We build low-voltage main switchboards for factories, hospitals and data centres. For the incoming feeder we need a fixed three-pole air circuit breaker of our own, with electronic protection.

1. Volume is 20,000 a year; works cost at most EUR 700.
2. It carries 1,250 A at 400 V, 50 Hz, in 40 °C air, with terminals no more than 70 K warmer. IEC 60947-2 applies.
3. It breaks 80 kA at 400 V, carries 50 kA for one second, and withstands a 12 kV impulse.
4. It trips on overload, short circuit and earth fault even with the control supply dead, and opens within 40 ms of a trip command.
5. A trip command always beats a close command. A held close command closes only once.
6. Closing speed must not depend on the operator. It is made ready from 230 V AC within 6 s, or by hand in at most 8 strokes of 200 N. Push-buttons need 50 N at most.
7. It lasts 8,000 operations without greasing.
8. It stands on two rails: four M10 bolts, 344 mm across by 150 mm deep.
9. Busbars, two of 80 x 5 mm a pole, meet bar ends 60 mm wide, with 13.5 mm holes 20 and 60 mm from the end. Poles are 95 mm apart. Bar middles lie 85 and 197 mm above the rails; their ends lie 220 mm behind the middle of the bolt pattern. Earth is an M12 stud.
10. The operating face passes a door cut-out 303 x 263 mm, its lower edge 33 mm above the rails, its sheet 120 mm ahead of the bolt pattern's middle.
11. It has at least 40 control terminals for M3 fork lugs 7 mm wide, reached from the front.
12. It fits within 430 mm width, 450 mm height and 430 mm depth, and weighs at most 50 kg.

We have press, machining, welding, moulding and assembly shops, and suppliers of castings, forgings, powder metal, springs, extrusions, electronics, plating and heat treatment.

**Design reasoning**

**What the fault does to the contacts**

The 1,250 A duty is mild; the 80 kA sizes almost everything. Its first peak is about 2.2 x 80 = 176 kA. Where current squeezes through a contact spot, it pushes the contacts apart with roughly 10⁻⁷ I² ln(R/r). With the logarithm near 3, one broad contact a pole would see 9.3 kN. Seven parallel fingers carry 25 kA each and see about 190 N each, 1.3 kN together. So I use seven copper fingers, 8 mm thick.

Two springs behind each finger give roughly 90 N at its tip, enough for normal service but not for the peak. The current must help. The loop through the pole throws the fingers forward, so I pivot each one 27 mm below its contact: the push on the part beneath the pivot turns the tip back onto its pad. The middle finger leads by 1.5 mm on tungsten-copper, so it takes the arc and spares the silver tips.

A braid of 60 mm² joins each finger to the lower terminal. Together they have 420 mm², or 3.0 A/mm² at 1,250 A. For 50 kA during one second that is 119 A/mm², a rise of about 90 K. Braids of 35 mm² would rise by more than 260 K. The terminals are 60 x 15 mm copper: 1.4 A/mm², and 1.8 beside a bolt hole.

**Three poles at 95 mm**

A 12 kV impulse asks for 14 mm of air to earth. With an earthed steel wall of 3 mm between poles, everything live must fit in 95 - 3 - 28 = 64 mm. That leaves almost nothing beside a 60 mm terminal for the finger shaft's ends. An insulating wall removes this limit. I make the housing as two halves of glass-polyester moulding compound (BMC), with 11 mm partitions and compartments 84 mm wide. Tongues on the rear half enter grooves in the front half, so the gap between two poles is stepped over most of its height.

The fingers ride in an SMC cage, which also keeps the mechanism dead. An SMC link joins each cage to a common 20 mm pole shaft. I estimate 12.9 kN in the worst link at the peak, still to be tested. An 8 mm pin bearing directly on the 8 mm link would press with 202 MPa. A 12 mm steel bush moulded into the eye lowers that to 134 MPa.

The contacts open by about 33 mm. The arc runs from finger horns and a steel runner into 15 steel plates. Fourteen gaps at some 25 V each make 350 V, above the 327 V peak of the phase voltage. Gas leaves upward through a fibre baffle, a steel filter and a hood with slots at its sides and rear, away from the operator.

**Storing one closing**

A solenoid could close the poles directly, but not with a dead supply. A spring gives the same speed every time. Mine pushes with 535 to 935 N over 34 mm: 25 J. Contact and opening springs take an estimated 11.7 J and friction up to 7.5; the rest is for closing onto a fault.

Charging in one pull is tempting. A hand 117 mm from the axis, moving through 52°, travels 106 mm; 25 J then needs 236 N before friction, above the 200 N allowed. So a ratchet lever turns a camshaft. Each stroke gains four teeth of 12°, and a whole turn, the most a charge can need, takes eight strokes. I estimate a peak of 12 N m, about 120 N at the hand with the lever's return spring. A bought gearmotor of 25 N m at 12 rpm turns the same shaft once round in 5.0 s.

Twin cams swing a drive lever and compress the spring. Released, the lever pushes a toggle past its dead centre, and the contact springs settle it 5 mm beyond. With the poles closed, crank and link stand only 6.4° from a line, so the link's thrust has an arm of 3.6 mm on the pole shaft. The toggle therefore sees a small part of the fault force.

**Letting go**

The toggle's far end hangs on a hook, not on the frame. When the hook escapes, the toggle collapses whatever the drive lever is doing, so tripping always wins. A latch roller holds the hook with 1.4 kN. A latch lever reduces this to 70 N on a notched half-shaft, which a finger or a small coil can turn. A latch directly under the button would have to slide under the full 1.4 kN.

A second half-shaft releases the spring. Its command passes through a small pawl, which closed contacts or a held trip lift out. The pawl cannot re-engage until the command ends: one command, one closing.

For a dead supply, an iron-cored transformer on each lower terminal feeds the trip unit with 0.42 A at rated current. Iron saturates in a fault, so an air-cored coil beside it does the measuring. The trip actuator is a spring of 27 N held by a magnet of 39 N; a 12 V pulse weakens the magnet until the spring wins.

**Making 20,000 a year for the price**

The cost aim rules out a machined frame and milled levers. The mechanism stands between two stamped 4 mm plates, with pivots reamed in a jig. Its hardened levers, links and cams are blanked from case-hardening steel; most loaded pins are headed and ground. All four coils share one bobbin, and three share one winding. Housing, cages and drive links are compression moulded, which asks for draft and rounded inside corners; threads are steel inserts. Terminals are plain lengths of sawn bar, with a tapped head brazed on, so no copper is forged. Cover and hood are injection moulded. Gearmotor, shock absorber, switches, braids and display are bought.

Assembly starts at the rear half: poles and transformers go in, then the front half closes over them. Pole shaft next, then the mechanism as one unit, with shunt and closing release on it. A draw bolt in the spring's ram keeps the spring short until both plates are on. Lever, motor, trip actuator, undervoltage release, chutes, hood, trip unit, brackets and cover follow.

**Against the brief**

1. Cost: not costed; parts and assembly must be priced against EUR 700 before release. Stamped plates, blanked levers and shared coils serve it.
2. Temperature rise: to be tested, as is the rest of IEC 60947-2; copper runs at 3.0 A/mm² or less.
3. 80 kA, 50 kA for one second and 12 kV: to be tested. This is the largest open risk, since the linkage is sized by calculation only.
4. Tripping on overload, short circuit and earth fault without supply, and within 40 ms: to be tested.
5. Trip priority and single closing: met by the hook and the pawl.
6. Closing speed independent of the operator: met, the spring alone closes. Motor charge at most 5.0 s at rated speed, of 6 s allowed: met. At most eight strokes: met. Hand force about 120 N and button force about 25 N are estimates, to be tested.
7. 8,000 operations: to be tested, with MoS2 grease for life.
8. Rail bolts: met, 344 x 150 mm, with socket screws on 18 mm washers; wider ones would foot on the bracket's bend.
9. Busbar and earth interfaces: met, with bars 60 mm wide, 13.5 mm holes 20 and 60 mm from the end, poles 95 mm apart, bar middles at 85 and 197 mm, ends 220 mm behind the bolt pattern's middle, and an M12 earth stud; bare terminals stand 35 mm apart, the 80 mm busbars 15 mm.
10. Door: met, 299 x 259 mm in the cut-out.
11. Control terminals: met, 47 where 40 are needed, with M3 screws in 8 mm cells open to the front for the 7 mm lugs.
12. Size: met, 382 mm over foot and earth stud, 406 high, 386 from door tab to bar ends. Mass: about 42 kg by estimate, to be weighed.

Two margins are thin by choice. The drive lever's buffer uses up to 2.2 mm of squeeze, and steel meets steel at 2.6; a softer landing would need a longer lever stroke. The motor is switched off only 4° before the cams latch, so it needs a brake. Both stay open: before release, the squeeze of a warm, worn buffer and the motor's run-on must be measured. If steel meets steel, the lever gets its longer stroke; if the motor runs on into the latch, it gets a stronger brake.

design.py (build123d, millimetres) builds the pieces and their assembly, and ends with product, the parts list, where each made piece names the folder of its shop programs. Its other words: bodies: what moves as one, the first standing still; joins: how the copies of a body hold; joints: a tree, each at 0 in the pose drawn; holds_by: the pair that keeps a setting, or hand, or load; stops: copies that meet at the end of a range; loops: pins that close a linkage; followers: pushed along until they touch; springs: their two ends; order: each copy with the way it comes from, and how far; show: about six seconds of the product at work; stands: false if it is held, hung or bolted down; mounted: what a wall, door or bench holds; yearly: how many are made in a year; spec: the ratings, loads, sizes and flows of such a product; drives: what moves each axis; tools: tool points with their payload; harnesses: wires and cables with their ends, holds and runs, cut to length. Part 1 of 7:

FILE: design.py
"""Fixed three-pole air circuit breaker, 2000 A frame, rated 1250 A."""
from functools import cache
from math import acos, asin, atan2, cos, degrees, dist, radians, sin, sqrt

from build123d import *

# x = 0 is the middle pole, y = 0 the fascia, z = 0 the feet. Points of poles and mechanism are (y, z); their angles count about +x.


def polar(start, length, angle):
    return (start[0] + length * cos(radians(angle)), start[1] + length * sin(radians(angle)))


def heading(start, end):
    return degrees(atan2(end[1] - start[1], end[0] - start[0]))


def turned(point, pivot, angle):
    return polar(pivot, dist(pivot, point), heading(pivot, point) + angle)


def elbow(a, first, b, second, hand):
    """The pin between two links that start at a and b; hand 1 lies to the left of the way from a to b."""
    span = dist(a, b)
    return polar(a, first, heading(a, b) + hand * degrees(acos((first**2 + span**2 - second**2) / (2 * first * span))))


def both(*spots):
    """Each spot on the left and on the right."""
    return [(hand * x, *rest) for x, *rest in spots for hand in (-1, 1)]


def row(count, pitch, middle=0):
    return [middle + (k - (count - 1) / 2) * pitch for k in range(count)]


HANDS = (-1, 1)
DRAFT, DEEP_DRAFT = 0.5, 1
SHUT_OFF = 3  # lean of the edges at which a mould's halves shut on each other
GATE_SINK = 0.6  # a gate's vestige stays within a pocket of this depth
PLAY = 0.06  # running fits, off the shaft
TIGHT, HARD_TIGHT = 0.04, 0.03  # press fits, on the shaft: in soft holes, and ground pins in hardened and honed ones
BARB = 0.2  # how far a barb bites into a moulding
END_PLAY = 0.2
ROOT_R = 0.5  # inside corners of hardened pieces
CLEAR = {3: 3.4, 4: 4.5, 5: 5.5, 6: 6.6, 8: 9, 12: 13}
INSERT = {3: (5, 6), 4: (6.5, 8), 5: (8, 10), 6: (9, 12), 8: (12, 14)}  # outside diameter and length of the housing's self-tapping inserts
INSERT_BOSS = {5: 14, 6: 18, 8: 24}
INSERT_THREAD = {3: (0.5, 4.6), 4: (0.75, 6), 5: (1, 7.3), 6: (1, 8.3), 8: (1.5, 11)}  # their outside pitch, and the hole that they cut into
SHORT_INSERT = 8  # in the side and rear walls
CLIP = {4: (9, 0.7), 5: (11, 0.7), 6: (12, 0.7), 7: (14, 0.9), 9: (18.5, 1.1), 12: (23, 1.3)}  # DIN 6799: outside diameter and thickness, by groove
CIRCLIP_GROOVE, CIRCLIP_T, CIRCLIP_BACK, CIRCLIP_LUG, CIRCLIP_GAP = (19, 1.3), 1.2, 2.6, 4, 3.6  # DIN 471, for a shaft of 20

# Front cover and door
COVER_WALL, COVER_RIM = 3, 2.2
COVER_HALF, COVER_REAR, COVER_FOOT, COVER_TOP = 159, 130, 12, 336
BAND_Y, BAND_Z = 57, 245
ROOF_NOTCHES = [(249, 64), (307, 120)]  # width and front edge
FASCIA_HALF, FASCIA_Z = 146.5, (34, 295)
WING_HALF, WING_TOPS = 150.5, (146, 197.5)
COVER_SCREWS = both((145, 305), (137, 26))
PILLAR_Y, PILLAR_FLATS, PILLAR_STUD, PILLAR_THREAD = 65, 10, 8, 12
PILLAR_NECK, PILLAR_RELIEF = 4, 1.6  # undercut behind the thread
POCKET_X, POCKET_Z, POCKET_DEPTH, POCKET_SLOT = (52, 78), (38.5, 284.5), 45, (67, 267)
POCKET_WALL, COLLAR_DEPTH, COLLAR_NOTCH = 2.4, 11, (6, 7.5)
RATCHET_GAP, BARRIER_Y, BARRIER_SLOT = (40, 92, 152), 90, 20  # front, foot and top of the left cheek's relief; the right cheek's rear edge, and its slot for the camshaft
GUARD_T, GUARD_Z = 1, (176, 270)
BUTTON_X, BUTTON_Z, WINDOW = 26, 208, 28
FLAG_Z, FLAG_WINDOW = 165, 13
RECESS_X, RECESS_Z, RECESS_DEPTH, RECESS_BACK = (-142.5, -54.2), (40.6, 284.4), 5.5, 9.3
DOOR_X, DOOR_Z, DOOR_FRONT, DOOR_WALL = (-139.5, -54.5), (41, 284), -3, 1.6
DOOR_PIVOT, DOOR_PIN, DOOR_SADDLE, DOOR_TROUGH, DOOR_SWING = (-136.5, 3), 3, 1.5, 7.5, 90
CATCH_Z, SEAL_Z = 150.5, 75.5
CATCH_Y, SEAL_Y, LUG_X = 2.9, DOOR_FRONT - 2.3, DOOR_X[1] - 1.3
LABEL_T = 0.2
RATING_LABEL, WARNING_LABEL = (82.5, 142, 43.5, 173.5), (-45, 36, 308.5, 333)
COVER_GATE, GATE_DIMPLE = (RATING_LABEL[0] + 12, RATING_LABEL[3] - 12), 8  # under the rating label

# Hood and secondary terminals
HOOD_HALF, HOOD_Y, HOOD_TOP, HOOD_BROW, HOOD_WALL = 162, (85.25, 292.9), 406, 340, 2.5
HOOD_FACE = 86
HOOD_FOOT, HOOD_TAB, BULKHEAD, WIRE_WAY_Z, TIE_Z = 299, 18, (132.8, 134.8), 325, 344.5
VENT_ROWS, VENT_WIDTH, VENT_PITCH = ((327.5, 358), (367.5, 397)), 8, 14.8
SIDE_VENTS = row(10, VENT_PITCH, 207.5)
REAR_VENTS, PARTITION_T = 6, 1.5  # to each pole
COMB_Y, COMB_T, COMB_SLOTS, COMB_SLOT = 121, 1.2, 32, (5, 30)
HOOD_SCREWS = both((110, 307))
WAY_PITCH, WAY_WIDTH = 10, 8
LOW_WAYS, HIGH_WAYS = row(24, WAY_PITCH), row(23, WAY_PITCH)
LOW_WAY, HIGH_WAY = (68.2, 382), (79.2, 394.5)  # floor of the cells, height of the screws
STRIP_FRONT, STRIP_STEP, STRIP_Z = 60, 71, (366, 389, 402)
STRIP_EAR, EAR_T, STRIP_WALL = (141, 378, 399), 3, 2.5
BLADE_T, BLADE_TAIL, BLADE_END, BLADE_COLLAR, SLOT_FLARE = 1.5, 4, 348, (4.5, 1.3), (0.8, 4, 8)
STRIP_SCREWS, SHROUD_SCREWS = both((132.5, 387)), both((130, 369))
SHROUD_HALF, SHROUD_INNER, SHROUD_TOP, SHROUD_SEAT = 137.5, LOW_WAYS[-1] + 6.2, 376.5, 68
SHROUD_WELL_Z, SHROUD_CELL_Z, SHROUD_CELL_PITCH = 358.5, 347.7, 6

# Housing, side plates and brackets
POLES = row(3, 95)
HOUSING_FRONT, PARTING, HOUSING_REAR = 135, 257, 290
HOUSING_HALF, HOUSING_Z = 145, (12, 317)
SHOULDER_HALF, SHOULDER_Z = 160, 256
CELL_HALF, CELL_Y, CELL_FLOOR = 42, (143, 278), 20
PLUG_Y, PLUG_TOP, CT_FLOOR = 250, 116, 260
PLUG_HALF, PLUG_FOOT = CELL_HALF - 0.7, CELL_FLOOR + 1.4  # the tongues locate the halves; the rear wall's steps stand clear
HOUSING_R, NICHE_R = 4, 2  # inside corners of the main walls, and of the thinner ones
BRAID_RELIEF, RELIEF_R = (66, 9, 14), 8  # width, depth and height of the slope behind the braids
UPPER_TIES, LOWER_TIES = both((150, 274)), both((150, 134), (47.5, 19.5))
UPPER_TIE_Y = 275
INNER_TIES, INNER_TIE_Y, TIE_BOSS, TIE_SPIGOT = both((47.5, 122), (47.5, 216)), 281, 16, 11  # beside the contacts' thrust
TONGUE_H, GROOVE_DEPTH = 6, 6.5
SHOULDER_CORE, SHOULDER_CORE_DEPTH = (149, 196, 10, 92), 42
NICHES = [(x, 188.5, wide, 63) for x, wide in zip(POLES, (36, 40, 36))]  # for the pole shaft's cranks
NICHE_DEPTH, NICHE_WALL, LINK_SLOT, RIB_LENGTH, TONGUE_Z = 21, 5, (149, 208), 92, (122, 310)
GRIP_RECESS = (143, 226, 259, 270)
TIE_SEAT, REAR_CORE, CT_POCKET = (155, 26, 16), (149, 299, 10, 24), (88, CELL_FLOOR + 2, PLUG_TOP - 8)
CT_LEADS = -25
LEAD_WAYS = [x + CT_LEADS for x in POLES]  # grooves under the housing for the transformers' leads
SIDE_X, SIDE_T = 146.5, 3
SIDE_SCREWS = [(152, 100), (160, 188), (225, 100)]
SIDE_NOSE = [(123, 201), (58, 145), (58, 38), (132, 34)]
SIDE_REAR, SIDE_HOLES = 236, [(84, z) for z in row(2, 20, 140)]
BRACKET_X, BRACKET_T, BRACKET_Y = 158, 3, (48, 268)
BRACKET_EDGE = [(BRACKET_Y[1], 121), (240, 128), (240, 148), (262, 150), (258, 211), (234, 232), (232, 252), (203, 252), (195, 228), (208, 212), (160, 212), (104, 143), (BRACKET_Y[0], 143)]
LIFTING_SLOT = [(120, 176, 127, 143), (120, 156, 135, 149)]
FOOT_HALF, FOOT_HOLE, FOOT_SPAN, FOOT_HOLES = 189, 12, 344, row(2, 150, 158)
FOOT_BEND = 1.5  # leaves a flat seat for an M10 socket screw on its 18 mm washer
LOWER_BOLT, UPPER_BOLT, EARTH_BOLT = (111, 48), (222, 243), (186, 32)
BEADS, BEAD_H, BEAD_R = [(78, 96, 16, 78), (183, 201, 50, 80)], 1.5, 8
STRAP_T = 2

# Poles, drawn with the contacts just touching
BAR_W, BAR_T, BAR_END = 60, 15, 378
BAR_HOLE, BAR_HOLES = 13.5, (20, 60)  # bar end 60
UPPER_BAR, LOWER_BAR = (262, 197), (234, 85)  # inner end, middle height
HEAD_T, HEAD_H, HEAD_BOLT, HEAD_SCREWS = 16, 23, 20, both((8, -3))
UPPER_HEAD_Z, LOWER_HEAD_Z = UPPER_BAR[1] + (BAR_T + HEAD_H) / 2, LOWER_BAR[1] - (BAR_T + HEAD_H) / 2
PAD_T, PAD_H, TIP_H = 3, 14, 12
ARCING_W, ARCING_LEAD = 8.6, 1.5  # the middle finger makes first and breaks last, on tungsten-copper
PAD_W = (BAR_W - ARCING_W) / 2
RUNNER_T, RUNNER_SINK, HEAD_SINK, SUPPORT_T = 3, 11, 6, 4
CONTACT = (UPPER_BAR[0] - PAD_T, UPPER_BAR[1])
CAGE_PIVOT, FINGER_PIVOT, CAGE_PIN = (216, LOWER_HEAD_Z), (244, 170), (205, 156)
CAGE_OPEN, CAGE_WIPE, FINGER_SWING = 14.7, 1.8, 12.5
CAGE_INSIDE, CAGE_HALF, CAGE_Z, CAGE_APRON, CAGE_EYE = 30.4, 36.5, (100, 210), 7, 10
CAGE_R = 2  # inside corners
SPRING_BLOCK, FINGER_REST = (209, 226, 183), (147, 155)  # front, back and foot; foot and top
CAGE_BRACES = [(CAGE_Z[0], 107), (136, 144)]  # foot and top of the two ribs between the cheeks, before the apron
PIN_WAY, CAGE_BROW = 8, (208, 140, 6)  # the cheeks' front edge keeps this radius free for the link's pin, and swells below it
FINGER_T, FINGER_SPACER = 8, (10.2, 16, 0.6)
FINGERS, FINGER_GAPS = (row(count, FINGER_T + FINGER_SPACER[2]) for count in (7, 8))
FINGER_BACK, FINGER_TAIL = 236, (244, 144)
FINGER_SHAFT_D, FINGER_EYE_R = 10, 10.5
MAIN_FINGERS = [u for u in FINGERS if u]
SPRING_FLOOR, SPRING_ROWS = 213, (190, 202)
BRAID_T, BRAID_LOOSE, BRAID_LAP, BRAID_BOW = 8, 14, 12, 7  # 60 mm2 to each finger: its thickness pressed solid, and loose
PIN_D, LINK_T, FORK = 8, 8, 4.3
# Closed, crank and drive link stand 6.4 degrees short of a line: the links' thrust has an arm of only 3.6 on the pole shaft.
DRIVE_LINK, LINK_EYES, LINK_FIN, LINK_BUSH_D = 75.45, (8.5, 9), (33, 33, 3), 12
SPLITTERS, SPLITTER_T, SPLITTER_Z, TENONS = row(15, 6.5, 218), 2.5, (240, 304), (254, 290)
CHUTE_INSIDE, CHEEK_T, CHUTE_Y, BAFFLE_Z, FILTER_Z, FILTER_T = 37.5, 3, (158.5, 277.5), 307.5, 312.5, 2
LID_SCREWS, LID_PITCH, LID_T, LID_RIBS, LID_RIB = (142, 283.5), 52, 6, row(3, 38), (6, 14)
LID_X = [u for x in POLES for u in row(2, LID_PITCH, x)]
LID_HALF, LID_VENT, LID_COLUMNS, LID_ROWS = 46, (28, 6), row(2, 38), row(8, 11, sum(CHUTE_Y) / 2)
TENON_W, LUG_PITCH, CHEEK_LUG, FILTER_LUG, CHEEK_R = 10, 60, 14, 12, 1.2
FILTER_LENGTH, FILTER_HOLE, FILTER_PITCH, FILTER_GRID = CHUTE_Y[1] - CHUTE_Y[0] - 2 * CHEEK_T - 0.6, 4, 7.5, (9, 13)
ARC_NOTCH = (31, 30)  # half its width, height
CT_Y, CT_DEPTH, CT_WINDOW, CT_BUILD, CT_WALL, CT_SCREW_Z = 266.5, 25, (61.5, 16.5), 12.3, 1.3, 54
CT_STRIP, CT_WINDING, CT_EAR_T = 9, 2.4, 2.5
FORMER_H, SENSOR_WINDING, SENSOR_Z = 5, 0.6, CT_WALL + CT_STRIP + 2 * CT_WINDING
FORMER_Z, FORMER_INSET = SENSOR_Z + SENSOR_WINDING, CT_WALL + 0.2 + SENSOR_WINDING

# Pole shaft
SHAFT, SHAFT_D, SHAFT_HALF = (118, 215), 20, 138
CRANK, CRANK_T, CRANK_END = 32, 5, 9
CRANK_OPEN = elbow(SHAFT, CRANK, turned(CAGE_PIN, CAGE_PIVOT, CAGE_OPEN), DRIVE_LINK, -1)
CRANK_CLOSED = elbow(SHAFT, CRANK, turned(CAGE_PIN, CAGE_PIVOT, -CAGE_WIPE), DRIVE_LINK, -1)
SHAFT_SWING = heading(SHAFT, CRANK_CLOSED) - heading(SHAFT, CRANK_OPEN)
BEARINGS, BEARING_W, BEARING_BOLTS = (-122, -51.6, 51.6, 122), 12, row(2, 32, SHAFT[1])
SPRING_CRANK_X, SWITCH_CRANK_X, OPENING_ANGLE = 57.8, 129, 153
OPENING_PIN, OPENING_ANCHOR = polar(SHAFT, 33, OPENING_ANGLE), (89, 302)
STOP_HEEL, HEEL_R = polar(SHAFT, 30, 85), 7
BUFFERS = both((SPRING_CRANK_X + CRANK_T / 2, STOP_HEEL[1]))
JOURNAL_PLAY, FILLET_ROOM = 0.2, 26.5  # four bearings on a moulding; a countersink round the neighbouring crank's weld
DAMPER_D, DAMPER_L, DAMPER_STROKE, DAMPER_TRAVEL, DAMPER_ROD, DAMPER_CAP, DAMPER_NUT = 12, 52, 10, 9, 3.2, (9, 4), (14, 4)
DAMPER_THREAD = (-3, 0.4 * DAMPER_D - DAMPER_L)
DAMPER, DAMPER_STRUCK = (POLES[2] + FORK + CRANK_T / 2, CRANK_OPEN[1]), CRANK_OPEN[0] - CRANK_END - 0.26  # a crank of the right pole strikes it over the last 16 degrees of opening
DAMPER_FACE = DAMPER_STRUCK - DAMPER_CAP[1] - 3 - DAMPER_STROKE + DAMPER_TRAVEL
STIRRUP_T, STIRRUP_Y, STIRRUP_HALF, STIRRUP_W, STIRRUP_BOSS = 4, 89, 21, 18, 28
STIRRUP_SCREWS = [(x, DAMPER[1]) for x in row(2, 69, DAMPER[0])]

# Mechanism frame
PLATE_X, PLATE_T = 41, 4
PLATE_OUT = PLATE_X + PLATE_T
SHOULDER_X = PLATE_X - 0.25  # of the headed shafts between the plates
PLATE_FRONT = [(80, 310), (56, 274), (14, 274), (14, 42), (64, 42), (64, 17)]
THROAT_Y, THROAT_Z = 104, (174, 229)  # clears the pole shaft and the toggle's last pin
FLANGE_TIP, FLANGE_W = 71, 28
FLANGE_BOLTS = both((61, LOWER_BOLT[1]), (61, 296))
STAYS, STAY_D = [(24, 56), (56, 52), (119, 252)], 12
DECK_Z, DECK_T, DECK_EAR, DECK_PITCH = 260, 3, (92, 279), 36
DECK_SCREWS = [(y, DECK_EAR[1]) for y in row(2, DECK_PITCH, DECK_EAR[0])]
STUD_NECK, STUD_D, STUD_COLLAR, SEAT_D = 6.4, 6, 7.5, 12
NECKS = {"opening": (4, 4), "handle": (4, 4), "hook": (3.6, 7), "pawl": (2, 2), "closing pawl": (2, 2), "interlock": (2, 2)}  # what the two hooks of each pulling spring lie round

# Toggle, hook and latches
TOGGLE, UPPER_LINK_T, LOWER_LINK_X = 34, 4, 8.6
CAGE_FORK = LOWER_LINK_X + CRANK_T  # half the width of a cage's fork, which takes the same pin as the toggle
OVER_CENTRE, TRIPPED_SAG, KNEE_SNAP, HOOK_OVERTRAVEL = 5, 9.5, 4.3, 0.8
HOOK, HOOK_ARM, HOOK_HALF = (62, 214), 40, FORK + UPPER_LINK_T
HOOK_SHAFT_D, HOOK_COLLAR, HOOK_HUB, SPACER_TUBE = 14, 17, 11, (14.4, 16)
HOOK_SET = elbow(HOOK, HOOK_ARM, CRANK_CLOSED, 2 * sqrt(TOGGLE**2 - OVER_CENTRE**2), -1)
HOOK_TRIPPED = elbow(HOOK, HOOK_ARM, CRANK_OPEN, 2 * sqrt(TOGGLE**2 - TRIPPED_SAG**2), -1)
HOOK_SWING = heading(HOOK, HOOK_SET) - heading(HOOK, HOOK_TRIPPED)
KNEE = elbow(HOOK_TRIPPED, TOGGLE, CRANK_OPEN, TOGGLE, -1)
KNEE_FOLDED = elbow(HOOK_SET, TOGGLE, CRANK_OPEN, TOGGLE, -1)
KNEE_CLOSED = elbow(HOOK_SET, TOGGLE, CRANK_CLOSED, TOGGLE, 1)
KNEE_DRIVEN = turned(KNEE_CLOSED, HOOK_SET, -degrees(KNEE_SNAP / TOGGLE))  # the drive lever stops here, past dead centre; the contact springs do the rest
KNEE_D, KNEE_COLLAR, KNEE_ROLLER, KICKER_D, TOGGLE_EYE = 10, 11.5, 10, 6, 8
KICKER = polar(HOOK_TRIPPED, 16, heading(HOOK_TRIPPED, KNEE) + 48)  # breaks the toggle as the hook escapes
KNEE_LIFTED = polar(HOOK_TRIPPED, TOGGLE, heading(HOOK_TRIPPED, KICKER) - degrees(asin((TOGGLE_EYE + KICKER_D / 2) / dist(HOOK_TRIPPED, KICKER))))  # the lower links on the kicker
KNEE_KICKED = elbow(HOOK, dist(HOOK, KNEE_LIFTED), SHAFT, dist(SHAFT, KNEE_CLOSED), -1)  # up to here, the load keeps the horns on the pole shaft
LATCH_ANGLE, LATCH_ROLLER, LATCH_PIN_END = 28, (9, 18, 7.8), 6  # inner raceway, tread, width
NEEDLES, NEEDLE_D = 17, 2  # a full complement: 8.8 kN static
LATCH_OFFSET, LATCH_LAP, LATCH_ROOM = 2, 1.5, 0.5  # the roller's thrust passes this far beside the latch's pivot; its ledge; its room to overtravel
LATCH_PIN_SET = polar(HOOK, 30, LATCH_ANGLE)
LATCH_PIN = turned(LATCH_PIN_SET, HOOK, -HOOK_SWING)
HOOK_SPRING_X = -20
TRIP_LATCH, LATCH_HEEL, HEEL_TANG, TRIP_LATCH_T = (84, 249), (104, 252), 7, 8
LATCH_TOE = ((0.05, -3.5), (4.5, -1))  # its corners, out from the roller's path and in degrees from the roller's rest: it ends above the knee pin's path
LATCH_THRUST = heading(TRIP_LATCH, LATCH_PIN_SET) + degrees(asin(LATCH_OFFSET / dist(TRIP_LATCH, LATCH_PIN_SET)))
LATCH_BEAK = polar(polar(LATCH_PIN_SET, LATCH_ROLLER[1] / 2 + 0.05, LATCH_THRUST), LATCH_LAP, LATCH_THRUST - 90)
LATCH_RIM = dist(HOOK, LATCH_PIN) + LATCH_ROLLER[1] / 2
TRIP_LATCH_SWING = heading(TRIP_LATCH, elbow(TRIP_LATCH, dist(TRIP_LATCH, LATCH_BEAK), HOOK, LATCH_RIM + 0.05, 1)) - heading(TRIP_LATCH, LATCH_BEAK)
TRIP_TAIL, CLOSING_TAIL = (17, 1.3), (9, 0)  # length of a latch's end face, and how far it falls away
LATCH_SHAFT_D, LATCH_HUB, LATCH_SPACER = 14, 10.5, (*SPACER_TUBE, PLATE_X - TRIP_LATCH_T / 2 - END_PLAY)
CLOSE_LATCH_X, CLOSE_LATCH_T, CLOSE_LATCH_SPRING_Z = 33.4, 5, 192
PEG_D, PEG_LENGTH, PEG_SEAT = 3, 10, 5  # a pin in the closing latch keeps its spring in place
RELEASE, RELEASE_D, RELEASE_BITE, RELEASE_SWING = (44, 248), 12, 14, 16  # the two half-shafts
JOURNAL_D, NOTCH_SINK, BEARER_X, BEARER_SCREWS = 10, 1.2, (6, 14), (55, 46)
NOTCH_SLANT = RELEASE_BITE + degrees(asin(2 * NOTCH_SINK / RELEASE_D))
PADDLE_Y, PADDLE_T, PADDLE_W, PADDLE_FOOT, PADDLE_SPRING_Z, PADDLE_TOP = 38, 2, 14, 204, 264, 284
PADDLE_SEAT, PADDLE_PEG = PADDLE_W + 0.1, (5, 1.2)
GUIDE_Y, GUIDE_Z, GUIDE_BOSS, GUIDE_SCREWS = (19.5, 22), (187, 270), 33, [(24.5, 228), (24.5, 256)]
BUTTON_FACE, BUTTON_TRAVEL, BUTTON_SEAT, SKIRT_GAP = 1, 10.5, (4.5, 28), 12

# Closing rocker, pawl and dog, and the interlock that parts them
INTERLOCK_X, INTERLOCK_T, INTERLOCK_HUB, INTERLOCK_TIP = BEARER_X[1] + END_PLAY / 2, 4, 9.5, 2.5
HOOK_SPACER_X, INTERLOCK_SPACER_X = HOOK_HALF + END_PLAY / 2, INTERLOCK_X + INTERLOCK_T + END_PLAY / 2
INTERLOCK_RAMP, INTERLOCK_TAIL, INTERLOCK_PIN = 30, polar(HOOK, 35, -13.5), polar(HOOK, 19, -13.5)
LIFTER, LIFTER_R, TRIP_ARM_Z = polar(SHAFT, 24, 137), 6, (214, 222)
ROCKER_X, ROCKER_T, ROCKER_HUB, ROCKER_FACE = 22.5, 5, 8, 35
ROCKER_PINS = [(64, 248), (70.5, 233)]  # for the springs of pawl and interlock
CLOSING_PAWL, CLOSING_PAWL_PIN, PAWL_REACH, PAWL_BITE, PAWL_GAP = (55, 231), (65, 232), 16, (78, 70), 0.4
DOG_FLATS, DOG_SHOULDER, DOG_RIM, DOG_TANG = 8, INTERLOCK_X + INTERLOCK_T + END_PLAY / 2, 22, 3

# Charging
# The spring pushes with 535 to 935 N and gives 25 J: 11.7 for the contact and opening springs, 5 to 7.5 for friction, the rest to close on a fault.
# Pins, rollers, cams and latch faces are assembled with MoS2 grease.
LEVER, LEVER_X, LEVER_T, LEVER_SWING = (32, 163), 20, 5, 26
CAM_ROLLER, ROLLER_R, ROLLER_PIN_D = polar(LEVER, 52, -76), 7.5, 11
SPRING_PIN, SPRING_PIN_D, SPRING_ROLLER, RAM_D, RAM_HEAD = (110, 161), 10, (20, 30), 14, 6
SPRING_FOOT, TUBE_D, TUBE_SPIGOT, BRIDGE_T, BRIDGE_TENON = (105.5, 34), 28, 20, 8, 24
BRIDGE_Z, BRIDGE_SLOT = SPRING_FOOT[1] - BRIDGE_T, (BRIDGE_TENON + 0.3, BRIDGE_T + 0.6)  # the spring seats the bridge on the floors of its slots
BRIDGE_W, TUBE_H, RAM_LENGTH, RAM_TRAVEL, DRAW_BOLT = 42, 70, 86, 38, (8, 14)
SPRING_TOP = (SPRING_FOOT[0], SPRING_PIN[1] - SPRING_ROLLER[0] / 2 - RAM_HEAD)
CAM, CAM_X, CAM_T = (70, 112), 25.5, 4.8  # ground from plate of 5
CAM_DWELL, CAM_PEAK, CAM_CREST, CHARGED, CAM_DROP = 12, 286, 6, 296, 300
CAM_RELIEF, CAM_LANDING = 3.3, -24  # up to this turn, the drive lever can sink so many degrees into its buffer before its rollers meet the cams
CAM_SLOPE = 0.25  # past the peak the spring drives the cams on with 16 N m, against 8 of friction, drag and closing latch
CAM_FALL = CAM_SLOPE * (CHARGED - CAM_PEAK - CAM_CREST / 2)
CAMSHAFT_D, CAMSHAFT_FLATS, CAM_SEAT, CAMSHAFT_COLLAR, BUSH_D = 16, 13, (20, 17), 22, 22
BUSH_FLANGE, FLATS_RUNOUT = 1.5, 0.6  # the flats run on into the bushes, so that the drag discs always press the ratchet on its bush
CAM_SEAT_END, STOP_ARM_T = PLATE_X - BUSH_FLANGE - END_PLAY, PLATE_X - BUSH_FLANGE - CAM_X - CAM_T
STOP_HUB, NOSE_ARM, NOSE_R, NOSE_ANGLE = 33, 28, 4, 55
RATCHET_X, RATCHET_T, TEETH, TOOTH_ROOT, TOOTH_TIP = 49.6, 3.8, 30, 25, 28  # ground from plate of 4
IDLE_TEETH = range(13, 18)
TOOTH = 360 / TEETH
PAWL_OVERRUN, PAWL_LIFT = 4, 3.9  # the handle returns this far past a tooth, whose back lifts the drive pawl
PAWL_ARM, PAWL_T, PAWL_SEAT, DRIVE_PAWL_ANGLE, HOLD_PAWL_ANGLE = 38, 4, 4.4, 6 * TOOTH - PAWL_OVERRUN, -9 * TOOTH
PAWL_PIN, PAWL_TAIL, PAWL_ANCHOR = 3, (48, 2), (48, 26)  # with the pawl's pivot at (PAWL_ARM, 0) from the camshaft
HANDLE_X, HANDLE_T, HANDLE_SWING, HUB_D = 62.5, 5, 56, 24
DRAG_DISC, DRAG_FITTED, HANDLE_WASHER_T = (16.3, 31.5, 0.8), 1.3, 3  # two disc springs, 1.85 high when free: 600 N on the right bush brake the camshaft with 1.8 N m
HANDLE_OUT = HANDLE_X + HANDLE_T + END_PLAY
HANDLE_CLIP_X = HANDLE_OUT + HANDLE_WASHER_T + 2 * DRAG_FITTED
HANDLE_STOP_ANGLE, HANDLE_STOP_D, HANDLE_STOP_FOOT = 46, 8, (18, 4)
HOLD_X, DRIVE_X = PLATE_OUT + STUD_NECK, HANDLE_X - STUD_NECK
HANDLE_PIN, HANDLE_ANCHOR = polar(CAM, 42, -29), (82, 25)
HANDLE_BLADE = [(37, 178, -6), (31, 256), (18, 256), (9, 153), (20, 120)]
GRIP_W, GRIP_WALL, GRIP_PIN_D, GRIP_PINS = 18, 2.5, 4, [(22, 170), (24, 235)]
GRIP_FACE, GRIP_BACK = [(12, 265.5), (2, 153), (11, 122), (28, 96), (44, 77)], [(44, 81), (33, 104)]
FLAG_R, FLAG_X, FLAG_ARM_T, FLAG_PIN_D = 28, -40.6, 4, 4
FLAG_HUB = -FLAG_X - END_PLAY - LEVER_X - LEVER_T
FLAG_PIN, FLAG_CRANK_PIN = polar(LEVER, 30, 96), polar(SHAFT, 16, -118)
CHARGE_FLAG, CHARGE_FLAG_R, CHARGE_SWING = (114, 162), 110, 7
CHARGE_WEB_X, CHARGE_WEB_T, CHARGE_EYE_X = CLOSE_LATCH_X - END_PLAY, 2.4, PLATE_X - PAWL_SEAT  # right faces of the flag's web and of its eye
CHARGE_PIN = polar(CHARGE_FLAG, 18, -144)
CHARGE_ANCHOR = polar(CHARGE_PIN, dist(PAWL_TAIL, PAWL_ANCHOR), -54)
FEELER_R, FEELER_ANGLE, FEELER_STEP, FEELER_LIFTED = 0.8, 78, 290, 323  # turns at which the feeler leaves the stop arm's rim, and is back on it
FEELER = polar(CAM, STOP_HUB / 2 + FEELER_R, FEELER_ANGLE)
FLAG_SPACER = (13, 20, CHARGE_WEB_X - CHARGE_WEB_T - END_PLAY - LEVER_X - LEVER_T)

# Releases, switches, motor and trip unit
COIL_X, COIL_Y, COIL_Z = 24, 62, 278.5
COIL_LENGTH, COIL_HALF, YOKE_T, CORE_D, COIL_STROKE = 54, 13, 2.5, 10, 8
CORE_FLANGE, CORE_SEAT, CORE_FACE, STOP_T = (13, 1.5), 8, 16, 4
STEM_D, STEM_TIP, PLUNGER_END, SPRING_BORE = 4, PADDLE_Y + PADDLE_T - COIL_Y, COIL_LENGTH - STOP_T, (7.3, 20)
NECK_D, NECK_PROUD, UNDERVOLTAGE_FACE, ACTUATOR_FACE, MAGNET_T = 8.5, 2, 32, 40, 3
POLE_CONE = (5.8, 9, 4)  # working faces of shunt and closing release: both diameters and the length
COIL_SCREWS, YOKE_FOOT = row(2, 24, COIL_LENGTH / 2), 16
BOBBIN_D, WINDING_D, ACTUATOR_WINDING_D, WINDING = 12.6, 23, 17, (YOKE_T + 5, COIL_LENGTH - YOKE_T - 8)
FLANGE_R, WRAP_T, WRAP_OVER, WRAP_NOTCH = 12.5, 0.25, 3.3, (14, 11.5)  # the wrap reaches so far past the turns; its notch for the tags
TAGS, TAG_T, TAG_LEG, TAG_ROOT, TAG_TOP = row(2, 9), 0.8, 3.6, (9, 14), 24  # tabs 4.8
TAG_Z = WINDING[1] + 2.8
BOBBIN_ROOT = 0.8  # fillet at the foot of its flanges
RESET_X = -97
RESET_D, RESET_SEAT, RESET_FOOT, RESET_GUIDE = 5.4, 25.5, 28.5, (7.9, 4)
STRIKER_NOSE, STRIKER_COLLAR, STRIKER_SOCKET = 5, (17, 3), (8, 9)  # diameters and lengths
UNDERVOLTAGE_X = RESET_X + 2 * COIL_HALF
COILS = (-COIL_X, COIL_X, RESET_X, UNDERVOLTAGE_X)  # shunt release, closing release, trip actuator, undervoltage release
PADDLES = (-COIL_X, RESET_X + 17)  # the two legs of the trip paddle
PADDLE_TAB = (RESET_X + 3.5, RELEASE[1] + 32)  # tip and lower edge of the tab that the striker's collar pushes
RELEASES = [x for x in COILS if x != RESET_X]
SHELF_SCREWS = [(x, 246) for x in row(2, 20, RESET_X)]
SHELF_HALF, SHELF_Y, SHELF_FOOT = 21, (COIL_Y + 4, COIL_Y + COIL_LENGTH), 239
DRIVER, DRIVER_Y, DRIVER_Z = (-140, -60, 93.5, 137.5), 129, 115.5  # board of the undervoltage release
DRIVER_SCREWS, DRIVER_PLUG = [(DRIVER[0] + 4.5, DRIVER_Z), (DRIVER[1] - 4.5, DRIVER_Z)], (-77, DRIVER_Z)
CLOSER, CLOSER_SCREWS = (-50, 10, -24, 24), [(0, v) for v in row(2, DECK_PITCH)]  # board of the closing release, from its plug
STANDOFF, STANDOFF_FLATS, STANDOFF_THREAD = 30, 7, 8
MOTOR_X, TORQUE_PINS = 88, [(x, 146) for x in row(2, 54, 108)]
MOTOR_FLATS = (MOTOR_X - 8, CAMSHAFT_FLATS - 0.15)  # start and width of the camshaft's flats where the gearmotor slips on
GEARBOX_W, MOTOR_CAN, MOTOR_D, MOTOR_BRAKE = 40, (108, 63), 48, (40, 15)
FOOT_T, MOTOR_Y, OUTPUT_D = 4, 22, 28
TORQUE_BUSH, TORQUE_EYE, MOTOR_FLOAT = (8, 12, 8), 8.5, 2  # the torque arm can slide so far each way on its pins
TORQUE_HEAD, TORQUE_THREAD = (13, 5.5, 4), 11  # ISO 7379, shoulder 8: the head's diameter, height and key
AUX_X, AUX_Y, AUX_Z, AUX_TOP, AUX_TRAVEL, AUX_OVERTRAVEL = 120, 73, 244, 272, 4, 4
AUX_SCREWS = [(x, 288) for x in row(2, 24, AUX_X)]
SWITCH_CAM_R, SWITCH_CAM_T, SWITCH_LIFT, SWITCH_STEP, LIMIT_PLUNGER_D = 12, 3, 2, 292, 3.2
CAM_CLIP_X, SWITCH_CLIP_X = -CAM_X - CAM_T - END_PLAY / 2, -RATCHET_X - SWITCH_CAM_T - 1.5 * END_PLAY
MICROSWITCH, MICROSWITCH_HOLES, MICROSWITCH_PLUNGER = (27.8, 15.9, 10.3), [(-11.1, 5.15), (11.1, -5.15)], (6.3, 10.75)  # size V3
LIMIT_SWITCH = (CAM[0] + SWITCH_CAM_R + MICROSWITCH_PLUNGER[1], CAM[1] - MICROSWITCH_PLUNGER[0])
UNIT_X, UNIT_Z, UNIT_FACE, UNIT_JOINT, UNIT_WALL = (-135, -56), (42, 286), 10.5, 28, 2
UNIT_BOX_TOP, UNIT_SEAM = 200, 266.5
UNIT_FEET, UNIT_HANGERS = ([(x, z) for x in row(2, 36, sum(UNIT_X) / 2)] for z in (32, 148))  # the closed unit hangs on two shoulder screws, and is screwed on below
UNIT_PILLARS, UNIT_EAR, HANGER_SHOULDER, HANGER_HEAD, HANGER_THREAD, KEYHOLE = UNIT_FEET + UNIT_HANGERS, (18, 6), 7, (11, 2.7), 7, 7  # DIN 923 M5
BEZEL_SCREWS, BEZEL_EAR = [(x, z) for x in (UNIT_X[0] - 3.3, UNIT_X[1] + 3.3) for z in (72, 192)], 2.5
BOARD_T, BOARD_HOLE, DISPLAY_BOARD_Y, MAIN_BOARD_Y = 1.6, 3.2, 20, 54
BOARD_SCREWS = [(x, z) for x in (-127, -64) for z in (104, 192)]
MAIN_SCREWS, BOARD_POST = BOARD_SCREWS + [(x, 50) for x in row(2, 36, sum(UNIT_X) / 2)], 9
MAINS_PLUG, SENSOR_PLUG, ACTUATOR_PLUG = (-95.5, 185), (-95.5, 60), (-66.5, 131)  # behind the main board
MAIN_LINK, DISPLAY_LINK = (-88, 132), (-88, 97)  # between the boards
DISPLAY, DISPLAY_T, DIGITS, DIGIT = (*row(2, 50.3, -101), *row(2, 19, 177.5)), 8, row(4, 12.7), (7, 13)  # four digits of 0.56 in
LAMPS = [(-68.5, z) for z in row(3, 8, 177)] + [(x, 157) for x in row(6, 9, -102.5)] + [(x, 136) for x in row(5, 11, -103)] + [(-110.5, 84), (-96.5, 84)]
KEY_X, KEY_PITCH, KEY_PROUD, KEY_TRAVEL = -96.5, 14, 2, 1
KEYS = [(KEY_X + column * KEY_PITCH, z) for column, z in ((2, 157), (2, 136), (-2, 84), (1, 84), (2, 84), (0, 56))] + [(x, 66.5) for x in row(5, KEY_PITCH, KEY_X)]
TEST_SOCKETS, SEAL_SCREWS = [(-83.5, 55.5), (-79.5, 55.5)], [(-121.5, 56), (-67.5, 56)]
KEY_COVER, KEY_COVER_Y = (-130.5, -59, 48.5, 72.5), 6.5
KEY_RIBS = list(zip(row(4, KEY_PITCH, KEY_X), (61, 49, 61, 61)))  # between the setting keys: place and lower end
KEYPAD_Z, KEYPAD_RIBS = (49, 91, 163), [(KEY_X, 75, 64), (KEYS[0][0], 125, 10), (KEYS[0][0], 146.5, 10)]

# Wiring
TAB, TAB_H, TAB_PITCH = (4.8, 0.5), 8, 8.5  # push-on tabs to IEC 61210
AUX_ROWS, MOTOR_TABS = row(4, 12, 100), (MOTOR_CAN[0], 28, MOTOR_CAN[1] + MOTOR_D / 2)
LIMIT_TABS, LIMIT_COMMON = (4.5, -1.5), -9
HOOD_TIES = row(9, 25)
PLATE_EARTH, MOTOR_EARTH, LOCK_WASHER = (119, 100), (116, 100), (4.3, 8, 0.5)
SHELF_EARTH, UPPER_EARTH = (-90, 123), (104, 300)
MOUNT, MOUNT_H, EDGE_CLIP_Y = 12.5, 3.5, (76, 92)
PLATE_MOUNTS, GEARBOX_MOUNT = [(66, 245), (80, 175)], (60, 130)
HOUSING_MOUNTS, BOX_MOUNT = [(20, 24), (-60, 24)], (-126, 163)
LINK = "+5V GND DATA CLOCK LATCH KEYS1 KEYS2 TEST"  # between the two boards

# Coil springs: outside diameter, wire, active coils, free length
SPRINGS = {
    "closing": (43, 5, 10, 157),
    "contact": (7, 1, 10, 29),
    "return": (7, 0.6, 7, 21),
    "button": (11, 0.8, 7, 31),
    "actuator": (7, 0.8, 18, 48),
    "undervoltage": (7, 0.7, 15, 46),
    "plunger": (5.4, 0.45, 10, 19.5),
    "reset": (9.2, 0.45, 4.5, 16),
    "opening": (12.2, 1.7, 27, 63.5),
    "hook": (10, 1.2, 26, 50),
    "handle": (10.5, 1.3, 34, 62),
    "pawl": (4, 0.45, 30, 21),
    "closing pawl": (4, 0.4, 20, 15),
    "interlock": (4, 0.45, 28, 20),
    "dog": (7, 0.6, 6, 18),
    "latch": (7, 0.8, 6, 21),
    "heel": (14, 1.2, 3, 20.5),
}


# Sketch planes and sketches. Their coordinates are the product's other two, in the order x, y, z.
def across(x, way=1):
    return Plane(origin=(x, 0, 0), x_dir=(0, 1, 0), z_dir=(way, 0, 0))


def facing(y, way=1):
    return Plane(origin=(0, y, 0), x_dir=(1, 0, 0), z_dir=(0, way, 0))


def level(z=0, way=1):
    return Plane(origin=(0, 0, z), x_dir=(1, 0, 0), z_dir=(0, 0, way))


def flat(pivot, z=0):
    """The plane of a flat piece that is drawn in the mechanism's points, with its origin at its pivot."""
    return Plane(origin=(-pivot[0], -pivot[1], z), x_dir=(1, 0, 0), z_dir=(0, 0, 1))


def rects(plane, *spans, r=0):
    """Rectangles, each (from, to, from, to)."""
    with BuildSketch(plane) as sketch:
        for u0, u1, v0, v1 in spans:
            with Locations(((u0 + u1) / 2, sum(plane.y_dir) * (v0 + v1) / 2)):
                if r:
                    RectangleRounded(abs(u1 - u0), abs(v1 - v0), r)
                else:
                    Rectangle(abs(u1 - u0), abs(v1 - v0))
    return sketch.sketch


def discs(plane, d, *centres):
    with BuildSketch(plane) as sketch:
        with Locations(*[(u, sum(plane.y_dir) * v) for u, v in centres or [(0, 0)]]):
            Circle(d / 2)
    return sketch.sketch


def outline(plane, *corners):
    """A taut line, anticlockwise, round corners (u, v) and circles (u, v, radius); a negative radius is hollow."""
    up = round(sum(plane.y_dir))
    eyes = [((c[0], up * c[1]), c[2] if len(c) > 2 else 0) for c in corners][::up]
    pairs = list(zip(eyes, eyes[1:] + eyes[:1]))
    normals = [heading(a, b) - degrees(acos((ra - rb) / dist(a, b))) for (a, ra), (b, rb) in pairs]
    with BuildSketch(plane) as sketch:
        with BuildLine():
            for ((a, ra), (b, rb)), normal, following in zip(pairs, normals, normals[1:] + normals[:1]):
                Line(polar(a, ra, normal), polar(b, rb, normal))
                if rb:
                    bend = (following - normal) % 360 if rb > 0 else -((normal - following) % 360)
                    ThreePointArc(polar(b, rb, normal), polar(b, rb, normal + bend / 2), polar(b, rb, following))
        make_face()
    return sketch.sketch


def eased(sketch, r, *working):
    """The sketch with its sharp corners rounded for the die, but for the working ones."""
    edges = sketch.face().outer_wire().order_edges()
    sharp = [b @ 0 for a, b in zip(edges[-1:] + edges[:-1], edges) if (a % 1).get_angle(b % 0) > 1]
    return sketch.face().fillet_2d(r, [sketch.vertices().sort_by_distance(at)[0] for at in sharp if all((at - keep).length > 0.1 for keep in working)])


def barbs(half, start, end):
    """Two saw teeth on the edges of a tongue along y, which rise from start to end."""
    return outline(level(), (-half, start), (half, start), (half + BARB, end), (-half - BARB, end))


def two_flats(plane, d, flats):
    with BuildSketch(plane) as sketch:
        Circle(d / 2)
        Rectangle(flats, d, mode=Mode.INTERSECT)
    return sketch.sketch


def hardened_seat(d, flats):
    """A hole with two flats, wider by what the quench may move it."""
    return two_flats(level(), d + PLAY, flats + PLAY)


def hexagon(plane, flats):
    with BuildSketch(plane) as sketch:
        RegularPolygon(flats / 2, 6, major_radius=False)
    return sketch.sketch


def steps(start, *lengths, bore=0):
    """Half the section of a turned piece along z: from start, each (diameter, up to z) in turn."""
    with BuildSketch(Plane.XZ) as sketch:
        for d, end in lengths:
            with Locations((bore / 2, start)):
                Rectangle((d - bore) / 2, end - start, align=Align.MIN)
            start = end
    return sketch.sketch


def grooves(d, *seats):
    """Half the section of grooves for DIN 6799 clips, each (z of the loaded flank, way to the other flank)."""
    with BuildSketch(Plane.XZ) as sketch:
        width = CLIP[d][1] + 0.05
        with Locations(*[(d, z + way * width / 2) for z, way in seats]):
            Rectangle(d, width)
    return sketch.sketch


def drafted(sketch, depth, angle=DRAFT):
    """The sketch's faces extruded with draft, narrowing as they go."""
    planes = [Plane(face) for face in sketch.faces()]
    return [plane.location * Solid.extrude_taper(plane.location.inverse() * face, (0, 0, depth), angle) for plane, face in zip(planes, sketch.faces())]


def dished(sketch, depth, r, angle=DRAFT):
    """Drafted pockets, with a fillet round each floor."""
    way = Axis((0, 0, 0), sketch.faces()[0].normal_at())
    return [pocket.fillet(r, pocket.faces().sort_by(way)[-1].edges()) for pocket in drafted(sketch, depth, angle)]


def rooted(sketch, depth, r):
    """Drafted bosses, with a fillet round each foot."""
    bosses = []
    for face in sketch.faces():
        plane = Plane(face)
        with BuildPart(mode=Mode.PRIVATE) as boss:
            extrude(rects(plane, about(0, 0, 600, 600)), -1)
            add(drafted(face, depth))
            fillet(feet(boss, plane), r)
            split(bisect_by=plane)
        bosses.append(boss.solid())
    return bosses


def taper(depth, angle=DRAFT):
    """What a drafted wall leans over this depth."""
    return depth * sin(radians(angle))


def cored(plane, d, depth, *centres):
    """Moulded holes that narrow to d at this depth."""
    return drafted(discs(plane, d + 2 * taper(depth), *centres), depth)


def insert_holes(plane, size, spare, *centres, length=None):
    """They have the insert's pilot diameter half-way along it."""
    length = length or INSERT[size][1]
    return drafted(discs(plane, INSERT_THREAD[size][1] + taper(length), *centres), length + spare)


def about(u, v, wide, high):
    return (u - wide / 2, u + wide / 2, v - high / 2, v + high / 2)


def grown(span, by):
    return (span[0] - by, span[1] + by, span[2] - by, span[3] + by)


def end_rims(piece):
    """The outer edges of a turned piece's two ends."""
    ends = piece.faces().sort_by(Axis.Z)
    return ends[0].outer_wire().edges() + ends[-1].outer_wire().edges()


def roots(piece):
    """The inner edges of a turned piece's shoulders."""
    return [shoulder.inner_wires()[0].edge() for shoulder in piece.faces().filter_by(Plane.XY).sort_by(Axis.Z)[1:-1]]


def feet(piece, plane):
    """The inside corners where walls, ribs and bosses rise from a floor."""
    floors = [face for face in piece.faces().filter_by(plane) if plane.contains(face.center()) and face.normal_at() == plane.z_dir]
    rising = {edge for face in piece.faces() if (face.center() - plane.origin).dot(plane.z_dir) > 0.1 for edge in face.edges()}
    return [edge for floor in floors for edge in floor.edges() if edge in rising]


# Cover, door and hood
COVER_BOXES = [  # outline and front face of the fascia, its two wings, and the bands above and below
    ((-FASCIA_HALF, FASCIA_HALF, *FASCIA_Z), 0),
    ((-WING_HALF, 0, FASCIA_Z[0], WING_TOPS[0]), 0),
    ((0, WING_HALF, FASCIA_Z[0], WING_TOPS[1]), 0),
    ((-COVER_HALF, COVER_HALF, BAND_Z, COVER_TOP), BAND_Y),
    ((-WING_HALF, WING_HALF, COVER_FOOT, FASCIA_Z[0] + 12), BAND_Y),
]


def ratchet_gap():
    """The ratchet wheels reach into the left cheek of the lever's pocket."""
    back = POCKET_DEPTH + COVER_WALL
    return drafted(rects(facing(back, -1), (*row(2, 7, POCKET_X[0]), *RATCHET_GAP[1:])), back - RATCHET_GAP[0], SHUT_OFF)


def catch_window():
    """The door's catch snaps into it; it is cored from behind."""
    ends = [(2, 5), (UNIT_FACE, 5 + taper(UNIT_FACE - 2, SHUT_OFF))]
    corners = [(y, CATCH_Z + way * half) for way in HANDS for y, half in ends[::-way]]
    return extrude(outline(across(RECESS_X[1] - 1), *corners), 1.8, mode=Mode.PRIVATE)


def cover_notches():
    """The side plates close the flanks; the wires leave through a notch in the roof. Each widens toward the rear."""
    rear, nose = COVER_REAR + 1.5, [(y - 0.5, z + rise) for (y, z), rise in zip(SIDE_NOSE, (0.5, 0.5, -0.5, -0.5))]
    with BuildPart() as notches:
        extrude(outline(across(0), (rear, nose[0][1] + 0.5), *nose), COVER_HALF + 10, both=True)
        for wide, front in ROOF_NOTCHES:
            mouth = wide / 2 + taper(rear - front, SHUT_OFF)
            extrude(outline(level(COVER_TOP), (-wide / 2, front), (wide / 2, front), (mouth, rear), (-mouth, rear)), 10, both=True)
    return notches.part

def make_front_cover():
    wall, rear = COVER_WALL, facing(COVER_REAR, -1)
    recess, pocket = (*RECESS_X, *RECESS_Z), (*POCKET_X, *POCKET_Z)
    buttons = [about(x, z, WINDOW, WINDOW) for x, z in both((BUTTON_X, BUTTON_Z))]
    with BuildPart() as cover:
        for span, front in COVER_BOXES:
            add(drafted(rects(rear, span, r=4), COVER_REAR - front))
        fillet(cover.faces().sort_by(Axis.Y)[0].edges(), 1.5)
        flanks = [edge for edge in cover.edges().filter_by_position(Axis.Z, BAND_Z, BAND_Z + 1) if abs(abs(edge.center().X) - FASCIA_HALF) < 1]
        fillet(feet(cover, facing(BAND_Y, -1)) + flanks, 1)
        for span, front in COVER_BOXES:
            add(dished(rects(rear, grown(span, -COVER_RIM), r=3.5), COVER_REAR - front - wall, 1, DEEP_DRAFT), mode=Mode.SUBTRACT)
        add(cover_notches(), mode=Mode.SUBTRACT)
        add(drafted(discs(facing(0), GATE_DIMPLE, COVER_GATE), GATE_SINK, 30), mode=Mode.SUBTRACT)
        # pocket of the charging lever, closed behind its two ends
        left, right, foot, top = grown(pocket, POCKET_WALL)
        [surround] = rooted(rects(facing(wall), (left, right, foot, top), r=2), POCKET_DEPTH - 0.5, POCKET_WALL / 2)
        add(surround.split(level(foot - 0.5)))
        add(drafted(rects(facing(0), pocket, r=1.5), POCKET_DEPTH), mode=Mode.SUBTRACT)
        fillet(feet(cover, facing(POCKET_DEPTH, -1)), 0.8)
        extrude(rects(facing(POCKET_DEPTH), (*grown(pocket, -1.5)[:2], *POCKET_SLOT)), wall, mode=Mode.SUBTRACT)
        add(ratchet_gap(), mode=Mode.SUBTRACT)
        # its right cheek runs on as a barrier between the lever's slot and the motor's wiring
        back, flank = POCKET_DEPTH + wall - 0.5, right - 0.5
        add(drafted(rects(facing(back), (flank - POCKET_WALL, flank, POCKET_Z[0] + 3, GUARD_Z[0] - 4)), BARRIER_Y - back))
        add(drafted(rects(facing(BARRIER_Y, -1), about(flank, CAM[1], 8, BARRIER_SLOT)), BARRIER_Y - CAM[0] + BARRIER_SLOT / 2), mode=Mode.SUBTRACT)
        # button collars, each with a notch in which its button's gate runs free, and bevelled flag windows
        add(drafted(rects(facing(wall), *[grown(span, 2) for span in buttons], r=2), COLLAR_DEPTH))
        add(drafted(rects(facing(0), *buttons, r=1), 15), mode=Mode.SUBTRACT)
        notches = [about(x, z - WINDOW / 2, COLLAR_NOTCH[0], 8) for x, z in both((BUTTON_X, BUTTON_Z))]
        add(drafted(rects(facing(wall + COLLAR_DEPTH, -1), *notches), COLLAR_NOTCH[1], SHUT_OFF), mode=Mode.SUBTRACT)
        add(drafted(rects(facing(0), *[about(x, z, WINDOW, FLAG_WINDOW + 4.5) for x, z in both((BUTTON_X, FLAG_Z))]), wall, 30), mode=Mode.SUBTRACT)
        fillet([edge for edge in feet(cover, facing(wall)) if abs(edge.center().X) < left - 1], 0.8)
        # recess of the door, with a trough for its heel and, for each pin, a saddle and a bridge to snap under
        add(dished(rects(facing(BAND_Y + wall, -1), (recess[0] - 3, recess[1] + 5, FASCIA_Z[0] + 3.05, FASCIA_Z[0] + 8), r=1.5), BAND_Y, 0.5), mode=Mode.SUBTRACT)
        add(rooted(rects(facing(wall), grown(recess, 1.8), r=0.5), RECESS_BACK - wall, 0.7))
        add(drafted(rects(facing(0), recess, r=1), RECESS_DEPTH), mode=Mode.SUBTRACT)
        add(dished(rects(facing(0), (RECESS_X[0], DOOR_PIVOT[0] + 6, *RECESS_Z), r=1), DOOR_TROUGH, 0.7), mode=Mode.SUBTRACT)
        add(drafted(rects(facing(0), (UNIT_X[0] + 2, UNIT_X[1] - 1.5, UNIT_Z[0] + 3, UNIT_Z[1] - 2.8), r=1), UNIT_FACE), mode=Mode.SUBTRACT)
        (x, y), r = DOOR_PIVOT, DOOR_PIN / 2 + 0.15
        for z, way in zip(RECESS_Z, HANDS):
            extrude(outline(level(z - way, way), (x - r - 0.1, -1), (x + r + 0.1, -1), (x, y, r)), 1 + DOOR_SADDLE, mode=Mode.SUBTRACT)
            extrude(outline(level(z + way * DOOR_SADDLE, way), (x + r + 0.1, UNIT_FACE), (x - r - 0.1, UNIT_FACE), (x, y, r)), 1.3, mode=Mode.SUBTRACT)
        add(catch_window(), mode=Mode.SUBTRACT)
        # screw wells
        add(rooted(discs(facing(BAND_Y + wall), 17, *COVER_SCREWS), PILLAR_Y - BAND_Y - wall, 1))
        add(dished(discs(facing(BAND_Y), 12.5, *COVER_SCREWS), PILLAR_Y - BAND_Y - wall, 0.8), mode=Mode.SUBTRACT)
        extrude(discs(facing(BAND_Y), CLEAR[5], *COVER_SCREWS), 10, mode=Mode.SUBTRACT)
    return cover.part


def make_door():
    span, depth = (*DOOR_X, *DOOR_Z), RECESS_DEPTH - DOOR_FRONT
    with BuildPart() as door:
        add(drafted(rects(facing(RECESS_DEPTH, -1), span), depth))
        fillet(door.faces().sort_by(Axis.Y)[0].edges().sort_by(Axis.X)[0], 3.5)
        add(drafted(rects(facing(RECESS_DEPTH, -1), grown(span, -DOOR_WALL), r=0.7), depth - DOOR_WALL), mode=Mode.SUBTRACT)
        fillet(feet(door, facing(DOOR_FRONT + DOOR_WALL)), 0.5)
        for z, way in zip(DOOR_Z, HANDS):
            extrude(discs(level(z - way, way), DOOR_PIN, DOOR_PIVOT), DOOR_SADDLE + 2.2)
        # finger tab, catch bead and sealing lug on the free edge
        add(drafted(rects(facing(DOOR_FRONT + 1, -1), about(LUG_X, CATCH_Z, 2, 10), about(LUG_X, SEAL_Z, 2, 13)), 6))
        extrude(discs(across(DOOR_X[1] - 3), 2, (SEAL_Y, SEAL_Z)), 4, mode=Mode.SUBTRACT)
        extrude(discs(level(CATCH_Z - 4), 2, (DOOR_X[1] - 0.3, CATCH_Y)), 8)
    return door.part


def make_label(span):
    with BuildPart() as label:
        extrude(rects(level(), about(0, 0, span[1] - span[0], span[3] - span[2]), r=1), LABEL_T)
    return label.part


def make_rating_label():
    return make_label(RATING_LABEL)


def make_warning_label():
    return make_label(WARNING_LABEL)
